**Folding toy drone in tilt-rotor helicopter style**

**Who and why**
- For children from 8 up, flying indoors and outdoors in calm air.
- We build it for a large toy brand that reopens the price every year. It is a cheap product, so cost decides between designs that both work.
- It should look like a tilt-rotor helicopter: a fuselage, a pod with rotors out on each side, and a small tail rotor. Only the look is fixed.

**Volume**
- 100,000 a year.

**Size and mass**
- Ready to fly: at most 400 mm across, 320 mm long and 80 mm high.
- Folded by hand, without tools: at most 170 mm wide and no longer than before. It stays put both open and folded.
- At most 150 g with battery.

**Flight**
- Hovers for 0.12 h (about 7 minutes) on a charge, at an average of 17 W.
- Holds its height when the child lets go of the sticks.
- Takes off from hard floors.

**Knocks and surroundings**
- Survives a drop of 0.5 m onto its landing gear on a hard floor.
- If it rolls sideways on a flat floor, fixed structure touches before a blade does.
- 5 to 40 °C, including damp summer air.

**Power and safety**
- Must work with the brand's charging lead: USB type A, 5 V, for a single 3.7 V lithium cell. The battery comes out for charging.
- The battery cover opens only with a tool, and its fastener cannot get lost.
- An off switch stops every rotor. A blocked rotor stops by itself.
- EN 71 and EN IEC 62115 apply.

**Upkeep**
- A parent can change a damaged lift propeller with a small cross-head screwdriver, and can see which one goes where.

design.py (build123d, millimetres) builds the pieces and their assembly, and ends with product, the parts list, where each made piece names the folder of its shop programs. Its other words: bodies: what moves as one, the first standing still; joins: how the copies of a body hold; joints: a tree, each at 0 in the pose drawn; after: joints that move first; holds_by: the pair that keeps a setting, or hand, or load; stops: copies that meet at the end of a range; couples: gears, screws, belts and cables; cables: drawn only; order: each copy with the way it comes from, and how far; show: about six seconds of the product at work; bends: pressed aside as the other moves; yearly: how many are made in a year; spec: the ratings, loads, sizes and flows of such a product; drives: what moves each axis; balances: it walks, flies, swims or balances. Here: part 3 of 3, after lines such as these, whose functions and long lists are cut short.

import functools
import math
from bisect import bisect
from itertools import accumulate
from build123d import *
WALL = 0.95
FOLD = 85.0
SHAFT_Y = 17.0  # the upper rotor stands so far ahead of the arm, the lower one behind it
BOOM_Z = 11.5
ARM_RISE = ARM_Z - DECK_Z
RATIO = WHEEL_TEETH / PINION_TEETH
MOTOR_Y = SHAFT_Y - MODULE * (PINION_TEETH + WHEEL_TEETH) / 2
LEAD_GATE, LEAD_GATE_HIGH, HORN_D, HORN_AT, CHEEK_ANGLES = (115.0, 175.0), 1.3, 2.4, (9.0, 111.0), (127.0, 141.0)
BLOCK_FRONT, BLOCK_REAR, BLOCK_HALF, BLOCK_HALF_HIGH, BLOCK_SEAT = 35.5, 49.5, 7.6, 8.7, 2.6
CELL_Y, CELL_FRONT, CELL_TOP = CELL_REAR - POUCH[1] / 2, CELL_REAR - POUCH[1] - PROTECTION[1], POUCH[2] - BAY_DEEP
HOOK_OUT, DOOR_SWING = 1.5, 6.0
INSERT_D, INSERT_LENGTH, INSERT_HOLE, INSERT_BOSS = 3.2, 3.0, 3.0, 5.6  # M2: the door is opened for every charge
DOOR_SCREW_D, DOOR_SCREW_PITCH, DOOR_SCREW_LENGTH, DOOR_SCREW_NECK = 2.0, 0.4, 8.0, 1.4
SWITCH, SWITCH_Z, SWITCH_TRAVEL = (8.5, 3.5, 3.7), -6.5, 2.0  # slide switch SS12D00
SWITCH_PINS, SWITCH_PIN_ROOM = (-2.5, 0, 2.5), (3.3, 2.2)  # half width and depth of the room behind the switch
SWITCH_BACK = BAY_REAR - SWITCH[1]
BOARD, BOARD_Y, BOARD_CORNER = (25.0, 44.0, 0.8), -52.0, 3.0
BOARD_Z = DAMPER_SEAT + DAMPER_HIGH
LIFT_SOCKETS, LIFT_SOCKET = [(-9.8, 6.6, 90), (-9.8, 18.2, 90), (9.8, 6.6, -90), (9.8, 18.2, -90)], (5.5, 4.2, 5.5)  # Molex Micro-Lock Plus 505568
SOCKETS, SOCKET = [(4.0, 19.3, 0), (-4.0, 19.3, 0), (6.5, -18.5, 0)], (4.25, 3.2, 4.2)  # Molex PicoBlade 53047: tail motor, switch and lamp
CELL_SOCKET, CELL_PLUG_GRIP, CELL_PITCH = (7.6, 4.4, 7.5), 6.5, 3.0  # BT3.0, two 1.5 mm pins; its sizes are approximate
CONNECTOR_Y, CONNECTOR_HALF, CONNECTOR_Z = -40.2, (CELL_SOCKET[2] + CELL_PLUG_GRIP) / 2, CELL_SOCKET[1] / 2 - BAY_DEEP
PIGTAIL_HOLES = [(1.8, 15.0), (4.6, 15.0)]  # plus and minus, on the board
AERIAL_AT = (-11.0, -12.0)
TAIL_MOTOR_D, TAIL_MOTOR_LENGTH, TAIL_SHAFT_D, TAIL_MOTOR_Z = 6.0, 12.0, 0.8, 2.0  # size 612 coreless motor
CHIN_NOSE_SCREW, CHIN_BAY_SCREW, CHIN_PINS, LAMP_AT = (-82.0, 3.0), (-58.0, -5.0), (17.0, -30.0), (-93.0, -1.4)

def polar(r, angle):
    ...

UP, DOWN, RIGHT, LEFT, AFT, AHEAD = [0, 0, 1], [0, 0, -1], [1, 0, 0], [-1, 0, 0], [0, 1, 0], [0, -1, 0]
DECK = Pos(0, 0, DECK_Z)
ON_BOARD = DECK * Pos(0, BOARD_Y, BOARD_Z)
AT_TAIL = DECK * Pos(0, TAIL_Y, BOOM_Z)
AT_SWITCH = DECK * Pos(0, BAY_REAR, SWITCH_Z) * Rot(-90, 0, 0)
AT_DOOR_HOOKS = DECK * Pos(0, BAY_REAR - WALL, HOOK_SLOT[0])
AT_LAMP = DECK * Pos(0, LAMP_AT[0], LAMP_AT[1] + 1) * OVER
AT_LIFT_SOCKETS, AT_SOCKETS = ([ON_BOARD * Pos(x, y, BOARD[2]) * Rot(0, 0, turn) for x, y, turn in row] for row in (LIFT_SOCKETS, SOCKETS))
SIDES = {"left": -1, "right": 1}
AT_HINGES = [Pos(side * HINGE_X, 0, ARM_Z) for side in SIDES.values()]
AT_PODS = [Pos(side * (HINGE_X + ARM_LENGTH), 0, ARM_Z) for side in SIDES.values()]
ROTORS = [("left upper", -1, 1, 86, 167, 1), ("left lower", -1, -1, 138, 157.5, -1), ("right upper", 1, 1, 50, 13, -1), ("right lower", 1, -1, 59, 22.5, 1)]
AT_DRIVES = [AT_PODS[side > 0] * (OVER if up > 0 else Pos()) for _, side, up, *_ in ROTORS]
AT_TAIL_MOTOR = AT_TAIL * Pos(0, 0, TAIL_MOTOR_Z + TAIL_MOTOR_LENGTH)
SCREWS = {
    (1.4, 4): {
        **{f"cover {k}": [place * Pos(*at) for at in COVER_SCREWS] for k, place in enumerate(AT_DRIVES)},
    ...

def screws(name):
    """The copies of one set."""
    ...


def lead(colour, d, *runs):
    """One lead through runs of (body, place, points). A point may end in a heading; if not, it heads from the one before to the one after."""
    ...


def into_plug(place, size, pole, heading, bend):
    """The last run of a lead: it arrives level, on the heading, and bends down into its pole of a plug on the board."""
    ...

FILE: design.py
def lift_lead(number, pole):
    """AWG 26, thin-walled: from the motor's rear end down the hood, along the arm, between pivot and horn, and through the cross member to the board. Pole 0 is plus."""
    name, side, up, _, _, sense = ROTORS[number]
    step, arm = 0.85 * pole, name.split()[0] + " arm"
    level, rear = ARM_RISE + up * 0.45, number % 2
    in_pod = [(-2.6 - step, up * (-1.9 - 0.5 * pole), up * 12.2), (-3.1 - step, up * -0.5, up * 8.8), (-3.2 - step, 0.1 + 0.5 * step, up * 5.2, -0.3, 0.1, -up),
              (-6.2 - step, 1.2 + step, up * 2.1, -1, 0.25, -0.1 * up), (-13, 3.0 + step, up * 2.05), (-16.5, 3.15 + step, up * 2.05), (-22, 3.15 + step, up * 2.0)]
    in_arm = [(28, 3.2 + step, up * 1.0), (16, 3.2 + step, up * 0.45), (9.5, 3.3 + step, up * 0.45), (*polar(6.6 + step, 55), up * 0.45, *polar(1, 150), 0),
              (*polar(6.3 + step, HORN_AT[1]), up * 0.45, *polar(1, HORN_AT[1] + 82), 0)]
    in_beam = [(21, 2.2 + step, level, -1, 0.05, 0), (10, 3.2 + step, level, *LEFT), (4.0 - step, -0.5, 11.2 + up * 0.6, -0.25, -1, 0.9),
               (3.6 - step, -8, 14.3 + up * 0.45), (4.4 - step, -25, 15.6 + up * 0.45)]
    runs = [(body, place, [[side * v if k % 3 == 0 else v for k, v in enumerate(point)] for point in points])
            for body, place, points in ((arm, AT_PODS[side > 0], in_pod), (arm, AT_HINGES[side > 0], in_arm), ("frame", DECK, in_beam))]
    colour = (("red", "blue"), ("white", "black"))[sense * up > 0][pole]  # clockwise and anticlockwise motors, seen from the shaft
    return lead(colour, 0.8, *runs, into_plug(AT_LIFT_SOCKETS[number], LIFT_SOCKET, pole, (side, -2 + 1.1 * rear, 0), 3.0))


def tail_lead(pole):
    """On the bench its contact is pushed straight through holder and boom, and the housing clipped on; the frame's halves then close round it."""
    x, z = -0.6, 0.7 * (pole - 0.5)
    in_holder = [(x, 0.4 - z, TAIL_MOTOR_Z, 0, -0.3, -1), (x, -2.0, z, *AHEAD), (x, -20, z)]
    in_frame = [(x, 60, BOOM_Z + z), (x, BLOCK_FRONT - 2, BOOM_Z + z), (0.2, 12, 14.4 + z), (0.9, -12, 14.4 + z), (1.2 + z, -22, 14.0)]
    return lead(("red", "blue")[pole], 0.5, ("frame", AT_TAIL, in_holder), ("frame", DECK, in_frame), into_plug(AT_SOCKETS[0], SOCKET, pole, (0.3, -1, 0), 2.2))


def switch_lead(pole):
    """From the middle pin, and from the one that the slider reaches when it is on."""
    x, y = 0.2 + 0.6 * pole, SWITCH_BACK - 1.2
    in_bay = [(SWITCH_PINS[1 + pole], y, SWITCH_Z + 0.3, *UP), (x, y, 1, *UP)]
    in_frame = [(x - 1.2, 13.5, 9), (x - 1.4, 6, 13.4, *AHEAD), (x - 1.5, -12, 13.4), (x - 1.8, -22, 14.0)]
    return lead("red", 0.5, ("frame", DECK, in_bay + in_frame), into_plug(AT_SOCKETS[1], SOCKET, pole, (-0.3, -1, 0), 2.2))


def lamp_lead(pole):
    x = 2.5 * (pole - 0.5)
    in_nose = [(x + 1.0, LAMP_AT[0] + 3.2, 6.6), (3.0 + 0.7 * pole, CHIN_NOSE_SCREW[0], 9.2)]
    return lead(("black", "red")[pole], 0.5, ("frame", AT_LAMP, [(x, 0, -4, *UP)]), ("frame", DECK, in_nose), into_plug(AT_SOCKETS[2], SOCKET, pole, (0.6, 1, 0), 1.9))


def into_connector(side, pole, y):
    """From under the deck, a half turn down into one end of the cell's connector."""
    top, end = Vector(side * CONNECTOR_HALF, y, -WALL - 0.9), Vector(side * CONNECTOR_HALF, CONNECTOR_Y + CELL_PITCH * (0.5 - pole), CONNECTOR_Z)
    crest = (top + end) / 2 + Vector(side * (end - top).length / 2, 0, 0)
    return "frame", DECK, [(*top, side, 0, 0), (*crest, *(end - top)), (*end, -side, 0, 0)]


def cell_lead(pole):
    """AWG 20, 32 long: the cell can lie beside the bay while it is plugged."""
    start = (-7 - 2 * pole, CELL_FRONT, -4.5 - 2.2 * pole, 1, -0.7, 0.1)
    return lead(("red", "black")[pole], 1.5, ("frame", DECK, [start]), into_connector(1, pole, CELL_FRONT - 2.8 - 1.6 * pole))


def pigtail(pole):
    """AWG 20, 30 long, soldered through the board: it lets the whole connector hang below the bay's rim."""
    (x, y), run = PIGTAIL_HOLES[pole], CONNECTOR_Y + 4.5 - 3 * pole
    through_deck = [(x, BOARD_Y + y, BOARD_Z, *DOWN), (x - 0.1, BOARD_Y + y - 0.2 * pole, 2.9, -0.06, -0.1 * pole, -1),
                    (x - 4.9, (BOARD_Y + y + run) / 2 - pole, -WALL - 0.9, -1, 0.1 - 0.15 * pole, 0)]
    return lead(("red", "black")[pole], 1.5, ("frame", DECK, through_deck), into_connector(-1, pole, run))


AERIAL = lead("grey", 0.6, ("frame", ON_BOARD, [(*AERIAL_AT, BOARD[2], *UP), (-11.3, -8.5, 5.2), (-14, 5, 7), (-15.3, 15, 8)]))


# ================================================================ order of assembly
def put(copies, way=None, travel=30):
    return {"put": [copies] if isinstance(copies, str) else copies, **({"from": way, "travel": travel} if way else {})}


def spot(place):
    return [round(v, 3) for v in place.position]


def propeller(k):
    return f"Propeller {'A' if ROTORS[k][5] > 0 else 'B'}-{k // 2 + 1}"


def arm_steps(name):
    """One arm with its pod is built on the bench, set on its pivot and capped."""
    pod, drives = [put(f"Pod {name}-1")], [k for k, r in enumerate(ROTORS) if r[0].startswith(name)]
    for k in drives:
        n, upper = k + 1, ROTORS[k][2] > 0
        gear_side, prop_side = (DOWN, UP) if upper else (UP, DOWN)
        pod += [put(f"Bush-{2 * n - 1}", gear_side, 15), put(f"Bush-{2 * n}", prop_side, 15),
                {"group": f"motor {n}", "steps": [put([f"Lift motor-{n}", f"Lift motor rotor-{n}"]), put(f"Pinion-{n}", gear_side, 8)]},
                put(f"@motor {n}", prop_side, 35),
                {"group": f"shaft {n}", "steps": [put(f"Rotor shaft-{n}"), put(f"Wheel-{n}", gear_side, 8),
                                                  *[put(f"Thrust washer-{n}", prop_side, 35)] * upper]}, put(f"@shaft {n}", gear_side, 40),
                *[put(f"Thrust washer-{n}", prop_side, 12)] * (not upper), put(f"Propeller driver-{n}", prop_side, 12)]
    for k in drives:
        way = DOWN if ROTORS[k][2] > 0 else UP
        pod += [put(f"Pod cover-{k + 1}", way, 30), put(screws(f"cover {k}"), way, 25), put(f"Guard-{k + 1}", way, 30), put(screws(f"guard {k}"), way, 25)]
    steps = [*pod, put(f"Arm lower {name}-1", DOWN), put(f"Arm upper {name}-1", UP), put(screws(f"tongue {name}"), UP, 25), put(screws(f"arm {name}"), DOWN, 25)]
    return [{"group": f"{name} arm", "steps": steps}, put(f"@{name} arm", UP, 40),
            put(f"Hinge cap-{1 + (SIDES[name] > 0)}", UP), put(screws(f"cap {name}"), DOWN)]


def copies(name, count):
    return [f"{name}-{k + 1}" for k in range(count)]


# The leads are laid in as each arm, the boom and the frame are closed; only the rigid pieces are listed
ORDER = [
    put("Battery bay-1"), put("Insert-1", DOWN, 10), put(["Switch-1", "Switch slider-1"], AFT, 15), put(copies("Damper", 3), UP, 15),
    {"group": "arms", "steps": [put("Cross member-1"), put(copies("Detent", 2), UP), *arm_steps("left"), *arm_steps("right"), put("Cross cover-1", UP)]},
    put("@arms", UP, 60), put(screws("beam"), DOWN),
    {"group": "frame and boom", "steps": [
        put("Frame right-1"),
        {"group": "tail", "steps": [
            put("Boom-1"), put("Tail holder-1", AFT), put(["Tail motor-1", "Tail motor rotor-1"], UP), put("Tail fin-1", RIGHT, 10), put(screws("fin"), RIGHT, 10),
            put("Tail propeller-1", UP, 10)]},
        put("@tail", LEFT, 15), put("Frame left-1", LEFT, 15), put(screws("block"), LEFT, 20),
        put("Frame top-1", UP, 15), put(screws("top left"), LEFT, 15), put(screws("top right"), RIGHT, 15)]},
    put("@frame and boom", UP, 60), put(screws("feet"), DOWN),
    put(copies("Brace", 2), DOWN), put(screws("braces"), DOWN), put("Tail clamp-1", DOWN, 15), put("Tailplane-1", UP, 15), put(screws("tailplane"), UP, 15),
    {"group": "board", "steps": [put("Board-1"), put(copies("Motor socket", 4), UP, 10), put(copies("Socket", len(SOCKETS)), UP, 10), put("Barometer-1", UP, 10),
                                 put("Barometer foam-1", UP, 10)]},
    put("@board", UP), put(copies("Motor plug", 4), UP, 15), put(copies("Plug", len(SOCKETS)), UP, 15),
    put("Skid left-1", DOWN), put("Skid right-1", DOWN),
    {"group": "chin", "steps": [put("Chin-1"), put("Lamp-1", UP, 15)]}, put("@chin", AHEAD, 80), put(screws("chin")[:1], DOWN),
    put("Canopy-1", UP, 40), put(screws("chin")[1:], DOWN), put(screws("wing left"), LEFT, 10), put(screws("wing right"), RIGHT, 10),
    {"group": "cell", "steps": [put("Cell-1"), put("Cell pad-1", UP, 10)]}, put("@cell", DOWN),
    {"group": "connector", "steps": [put("Cell socket-1"), put("Cell plug-1", RIGHT, 10)]}, put("@connector", DOWN, 12),
    {"put": ["Battery door-1"], "turn": {"at": spot(AT_DOOR_HOOKS), "axis": RIGHT, "angle": DOOR_SWING}, "path": [[0, -2 * HOOK_OUT, 0], [0, 0, -30]]},
    put("Door screw-1", DOWN),
    *[step for k, r in enumerate(ROTORS) for step in (put(propeller(k), [0, 0, r[2]], 12), put(screws(f"propeller {k}"), [0, 0, r[2]], 12))],
]


# ================================================================ the product
def made(name, material="ABS", finish="#17171a plastic", **more):
    return {name: {"folder": name.lower().replace(" ", "_"), "material": material, "finish": finish, **more}}


def arm_body(name):
    drives = [k for k, r in enumerate(ROTORS) if r[0].startswith(name)]
    return [f"Arm upper {name}-1", f"Arm lower {name}-1", f"Pod {name}-1", *screws(f"arm {name}"), *screws(f"tongue {name}"),
            *(copy for k in drives for copy in (f"Pod cover-{k + 1}", f"Guard-{k + 1}", f"Lift motor-{k + 1}", f"Bush-{2 * k + 1}", f"Bush-{2 * k + 2}",
                                                f"Thrust washer-{k + 1}", *screws(f"cover {k}"), *screws(f"guard {k}")))]


def spun(turns, stowed=False):
    """All five rotors after so many turns, each in its own sense; stowed leaves the blades along the arms."""
    return {**{f"{name} rotor": 360 * turns * sense + (stow - angle) * stowed for name, _, _, angle, stow, sense in ROTORS}, "tail rotor": 720 * turns}


BLUE, BLADE_GREY = "#0a6fe0 plastic", "#34343e plastic"
LIFT_MOTOR = "coreless motor 8520, 3.7 V 2 A, 1 mm shaft, with AWG 26 leads"
TAIL_MOTOR = "coreless motor 612, 3.7 V 0.5 A, 0.8 mm shaft, with leads"
POWER_SWITCH = "slide switch SS12D00, 0.5 A"
MOTOR_RATED, MOTOR_PEAK, MOTOR_RPM, MESH_EFFICIENCY = 0.00095, 0.002, 36000, 0.9  # N m and rpm at 3.5 V and 1.6 A; each rotor then lifts about 45 g

product = {
    "name": "Folding helicopter-style toy drone",
    "yearly": 100000,
    "pieces": {
        **made("Canopy", finish=BLUE), **made("Chin", finish=BLUE),
        **made("Frame left"), **made("Frame right"), **made("Frame top"), **made("Battery bay"), **made("Battery door"),
        **made("Cross member"), **made("Cross cover"), **made("Hinge cap"), **made("Detent", "acetal (POM)", flexible=True),
        **made("Arm upper left"), **made("Arm lower left"), **made("Arm upper right"), **made("Arm lower right"),
        **made("Pod left", "PA6"), **made("Pod right", "PA6"), **made("Pod cover", "PP"), **made("Guard", "PP"),
        **made("Wheel", "acetal (POM)", "#4a4a50 plastic"), **made("Propeller driver", "acetal (POM)"),
        **made("Rotor shaft", "stainless steel 420", "stainless steel"), **made("Bush", "sintered bronze", "bronze"),
        **made("Propeller A", "PP", BLADE_GREY), **made("Propeller B", "PP", BLADE_GREY), **made("Tail propeller", "PP", BLADE_GREY),
        **made("Skid left", "PP"), **made("Skid right", "PP"), **made("Boom", "aluminium 6063-T6", "#1b1b1f paint"), **made("Brace"),
        **made("Tailplane"), **made("Tail clamp"), **made("Tail holder", "PA6"), **made("Tail fin"),
        **made("Board", "FR4", "green"), **made("Barometer foam", "foam", "black foam"), **made("Cell pad", "foam", "black foam"),
        # Two of the four are the clockwise kind and two the anticlockwise; they are listed as one
        "Lift motor": {"bought": LIFT_MOTOR, "material": "steel", "finish": "nickel", "grams": 4.9},
        "Lift motor rotor": {"bought": LIFT_MOTOR, "material": "steel", "finish": "steel", "grams": 0.13},
        "Tail motor": {"bought": TAIL_MOTOR, "material": "steel", "finish": "blackened steel", "grams": 1.25},
        "Tail motor rotor": {"bought": TAIL_MOTOR, "material": "steel", "finish": "steel", "grams": 0.05},
        "Pinion": {"bought": "pinion, 9 teeth, module 0.3, for a 1 mm shaft", "material": "PA6", "finish": "white plastic", "grams": 0.02},
        "Insert": {"bought": "INSERT M2x3"},
        "Door screw": {"bought": "captive pan-head screw M2x8, cross recess, 3 of thread on a 1.4 neck", "material": "steel", "finish": "zinc steel",
                       "threads": [{"male": True, "d": DOOR_SCREW_D, "pitch": DOOR_SCREW_PITCH, "from": [0, 0, INSERT_LENGTH - DOOR_SCREW_LENGTH],
                                    "to": [0, 0, -DOOR_SCREW_LENGTH]}]},
        "Thrust washer": {"bought": "ISO7089 M2"},
        "Cell": {"bought": "lithium-polymer pouch cell 902542, 3.7 V 700 mAh 25C, with protection circuit, 44.5 long overall", "finish": "aluminium", "grams": 18},
        "Cell socket": {"bought": "BT3.0 battery connector, pin half, 2 poles, 15 A, on a pigtail", "material": "PA6", "finish": "white plastic", "grams": 0.45},
        "Cell plug": {"bought": "BT3.0 battery connector, socket half, 15 A, on the cell's leads", "material": "PA6", "finish": "white plastic", "grams": 0.5},
        "Barometer": {"bought": "pressure sensor BMP280, LGA-8", "material": "steel", "finish": "nickel", "grams": 0.01},
        "Motor socket": {"bought": "Micro-Lock Plus header 505568-0271, 2 poles, 3.6 A", "material": "PA6", "finish": "black plastic", "grams": 0.12},
        "Motor plug": {"bought": "Micro-Lock Plus plug 505565-0201, 2 poles, 3.6 A", "material": "PA6", "finish": "black plastic", "grams": 0.06},
        "Socket": {"bought": "PicoBlade header 53047-0210, 2 poles, 1 A", "material": "PA6", "finish": "white plastic", "grams": 0.06},
        "Plug": {"bought": "PicoBlade plug 51021-0200, 2 poles, 1 A", "material": "PA6", "finish": "white plastic", "grams": 0.04},
        "Switch": {"bought": POWER_SWITCH, "material": "steel", "finish": "nickel", "grams": 0.25},
        "Switch slider": {"bought": POWER_SWITCH, "material": "PA6", "finish": "black plastic", "grams": 0.02},
        "Lamp": {"bought": "LED 3", "finish": "clear"},
        "Damper": {"bought": "silicone damper ball, 30 Shore A, for 3 mm holes", "material": "silicone", "finish": "black rubber", "grams": 0.07},
        **{f"Screw {d}x{length}": {"bought": f"TAPPING {d}x{length}"} for d, length in SCREWS},
    },
    "bodies": {
        "frame": ["Battery bay-1"],
        **{f"{name} arm": arm_body(name) for name in SIDES},
        **{f"{r[0]} rotor": [f"Rotor shaft-{k + 1}", f"Wheel-{k + 1}", f"Propeller driver-{k + 1}", propeller(k), *screws(f"propeller {k}")]
           for k, r in enumerate(ROTORS)},
        **{f"{r[0]} motor": [f"Lift motor rotor-{k + 1}", f"Pinion-{k + 1}"] for k, r in enumerate(ROTORS)},
        "tail rotor": ["Tail motor rotor-1", "Tail propeller-1"],
        "slider": ["Switch slider-1"],
    },
    "joins": [
        *[[a, b, "press"] for k, r in enumerate(ROTORS) for pod in [f"Pod {r[0].split()[0]}-1"] for a, b in (
            (f"Bush-{2 * k + 1}", pod), (f"Bush-{2 * k + 2}", pod), (f"Lift motor-{k + 1}", pod), (f"Pinion-{k + 1}", f"Lift motor rotor-{k + 1}"),
            (f"Wheel-{k + 1}", f"Rotor shaft-{k + 1}"), (f"Propeller driver-{k + 1}", f"Rotor shaft-{k + 1}"))],
        ["Skid left-1", "Battery bay-1", "snap"], ["Skid right-1", "Battery bay-1", "snap"], ["Cross cover-1", "Cross member-1", "press"],
        *[[damper, other, "snap"] for damper in copies("Damper", 3) for other in ("Battery bay-1", "Board-1")],
        ["Insert-1", "Battery bay-1", "press"],  # set with heat
        ["Switch-1", "Battery bay-1", "glue"], ["Lamp-1", "Chin-1", "glue"],
        ["Boom-1", "Frame left-1", "clamp"], ["Boom-1", "Frame right-1", "clamp"], ["Boom-1", "Tailplane-1", "clamp"], ["Boom-1", "Tail clamp-1", "clamp"],
        ["Tail holder-1", "Boom-1", "press"], ["Tail motor-1", "Tail holder-1", "press"], ["Tail propeller-1", "Tail motor rotor-1", "press"],
        *[[name, "Board-1", "solder"] for name in (*copies("Motor socket", 4), *copies("Socket", len(SOCKETS)), "Barometer-1")],
        *[[a, b, "press"] for a, b in (*zip(copies("Motor plug", 4), copies("Motor socket", 4)), *zip(copies("Plug", 3), copies("Socket", 3)),
                                       ("Cell plug-1", "Cell socket-1"))],  # they unplug by hand
        ["Cell socket-1", "Battery door-1", "rests"],
        ["Barometer foam-1", "Board-1", "glue"], ["Cell pad-1", "Cell-1", "glue"],  # the barometer's foam is drawn unsqueezed over the sensor
    ],

    "joints": [
        *[{"name": f"{name} fold", "type": "hinge", "on": "frame", "moves": f"{name} arm", "at": spot(AT_HINGES[side > 0]), "axis": [0, 0, side],
           "range": [0, FOLD], "after": {f"{r[0]} rotor": r[4] - r[3] for r in ROTORS if r[1] == side},
           "holds_by": [f"Detent-{1 + (side > 0)}", f"Arm lower {name}-1"]} for name, side in SIDES.items()],
        *[{"name": f"{r[0]} {part}", "type": "hinge", "on": f"{r[0].split()[0]} arm", "moves": f"{r[0]} {part}", "at": spot(AT_DRIVES[k] * Pos(0, y, 0)),
           "axis": UP} for k, r in enumerate(ROTORS) for part, y in (("rotor", SHAFT_Y), ("motor", MOTOR_Y))],
        {"name": "tail rotor", "type": "hinge", "on": "frame", "moves": "tail rotor", "at": spot(AT_TAIL_MOTOR), "axis": UP},
        {"name": "power switch", "type": "slide", "on": "frame", "moves": "slider", "at": spot(AT_SWITCH), "axis": RIGHT, "range": [0, SWITCH_TRAVEL],
         "holds_by": ["Switch slider-1", "Switch-1"]},
    ],
    "stops": [{"joint": f"{name} fold", "at": angle, "between": [f"Arm lower {name}-1", "Cross member-1"]} for name in SIDES for angle in (0, FOLD)],
    "couples": [{"follows": f"{r[0]} motor", "drive": f"{r[0]} rotor", "ratio": -RATIO, "between": [f"Pinion-{k + 1}", f"Wheel-{k + 1}"]}
                for k, r in enumerate(ROTORS)],
    "bends": [["Detent-1", "Arm lower left-1"], ["Detent-2", "Arm lower right-1"]],
    "drives": [
        *[{"joint": f"{r[0]} rotor", "by": [f"Lift motor-{k + 1}", f"Lift motor rotor-{k + 1}"], "rated": round(MOTOR_RATED * RATIO * MESH_EFFICIENCY, 4),
           "peak": round(MOTOR_PEAK * RATIO * MESH_EFFICIENCY, 4), "speed": round(6 * MOTOR_RPM / RATIO)} for k, r in enumerate(ROTORS)],
        {"joint": "tail rotor", "by": ["Tail motor-1", "Tail motor rotor-1"], "rated": 0.00015, "peak": 0.0003, "speed": 210000},
    ],
    "balances": True,  # it flies; folded, it rocks back from its skids onto the lower guards
    # Rails and what they feed:
    #   VBAT, 3.7 V from the protected cell (17.5 A) through the 15 A connector, the pigtail at J8 and the 15 A fuse F1:
    #     Lift motors, 1.6 A rated and 3.4 A at peak each: low-side MOSFETs Q1 to Q4 with flyback diodes, 3.6 A plugs J1 to J4,
    #       a pair of leads through each hinge and arm.
    #       Each returns through its own 20 milliohm shunt, R15 to R18, which the processor reads in every pulse: it holds the motor to 3.4 A,
    #       and stops all five when one stays over 2.5 A for 0.5 s, as a blocked rotor does.
    #     Tail motor, 0.5 A rated and 1 A at peak: the resettable 0.5 A fuse F3, H-bridge Q5 to Q8 (4 A), 1 A plug J5, a pair of leads through the boom.
    #   VSW, the cell behind the 0.5 A fuse F2 and the power switch (J6), 45 mA: the regulator, and the lamp through its resistor and plug J7.
    #   +3V0 from regulator U5, 30 mA: processor U1, radio U2 with its wire aerial, inertial sensor U3, barometer U4.
    #   The switch is the stop: without +3V0 all low-side gates are pulled low, so all five motors are cut.
    "cables": [*(lift_lead(k, pole) for k in range(4) for pole in (0, 1)),
               *(way(pole) for way in (tail_lead, switch_lead, lamp_lead, cell_lead, pigtail) for pole in (0, 1)), AERIAL],
    "order": ORDER,
    "show": [
        {"move": {"power switch": SWITCH_TRAVEL}, "seconds": 0.3}, {"light": True, "seconds": 0.2},
        {"move": spun(5), "seconds": 2.4, "steady": True}, {"move": spun(6, True), "seconds": 0.8},
        {"move": {"left fold": FOLD, "right fold": FOLD}, "seconds": 1.3}, {"move": {"left fold": 0, "right fold": 0}, "seconds": 1.3},
    ],
    "spec": {"grams": 112, "volts": 3.7, "watts": 17, "run_hours": 0.12},
}
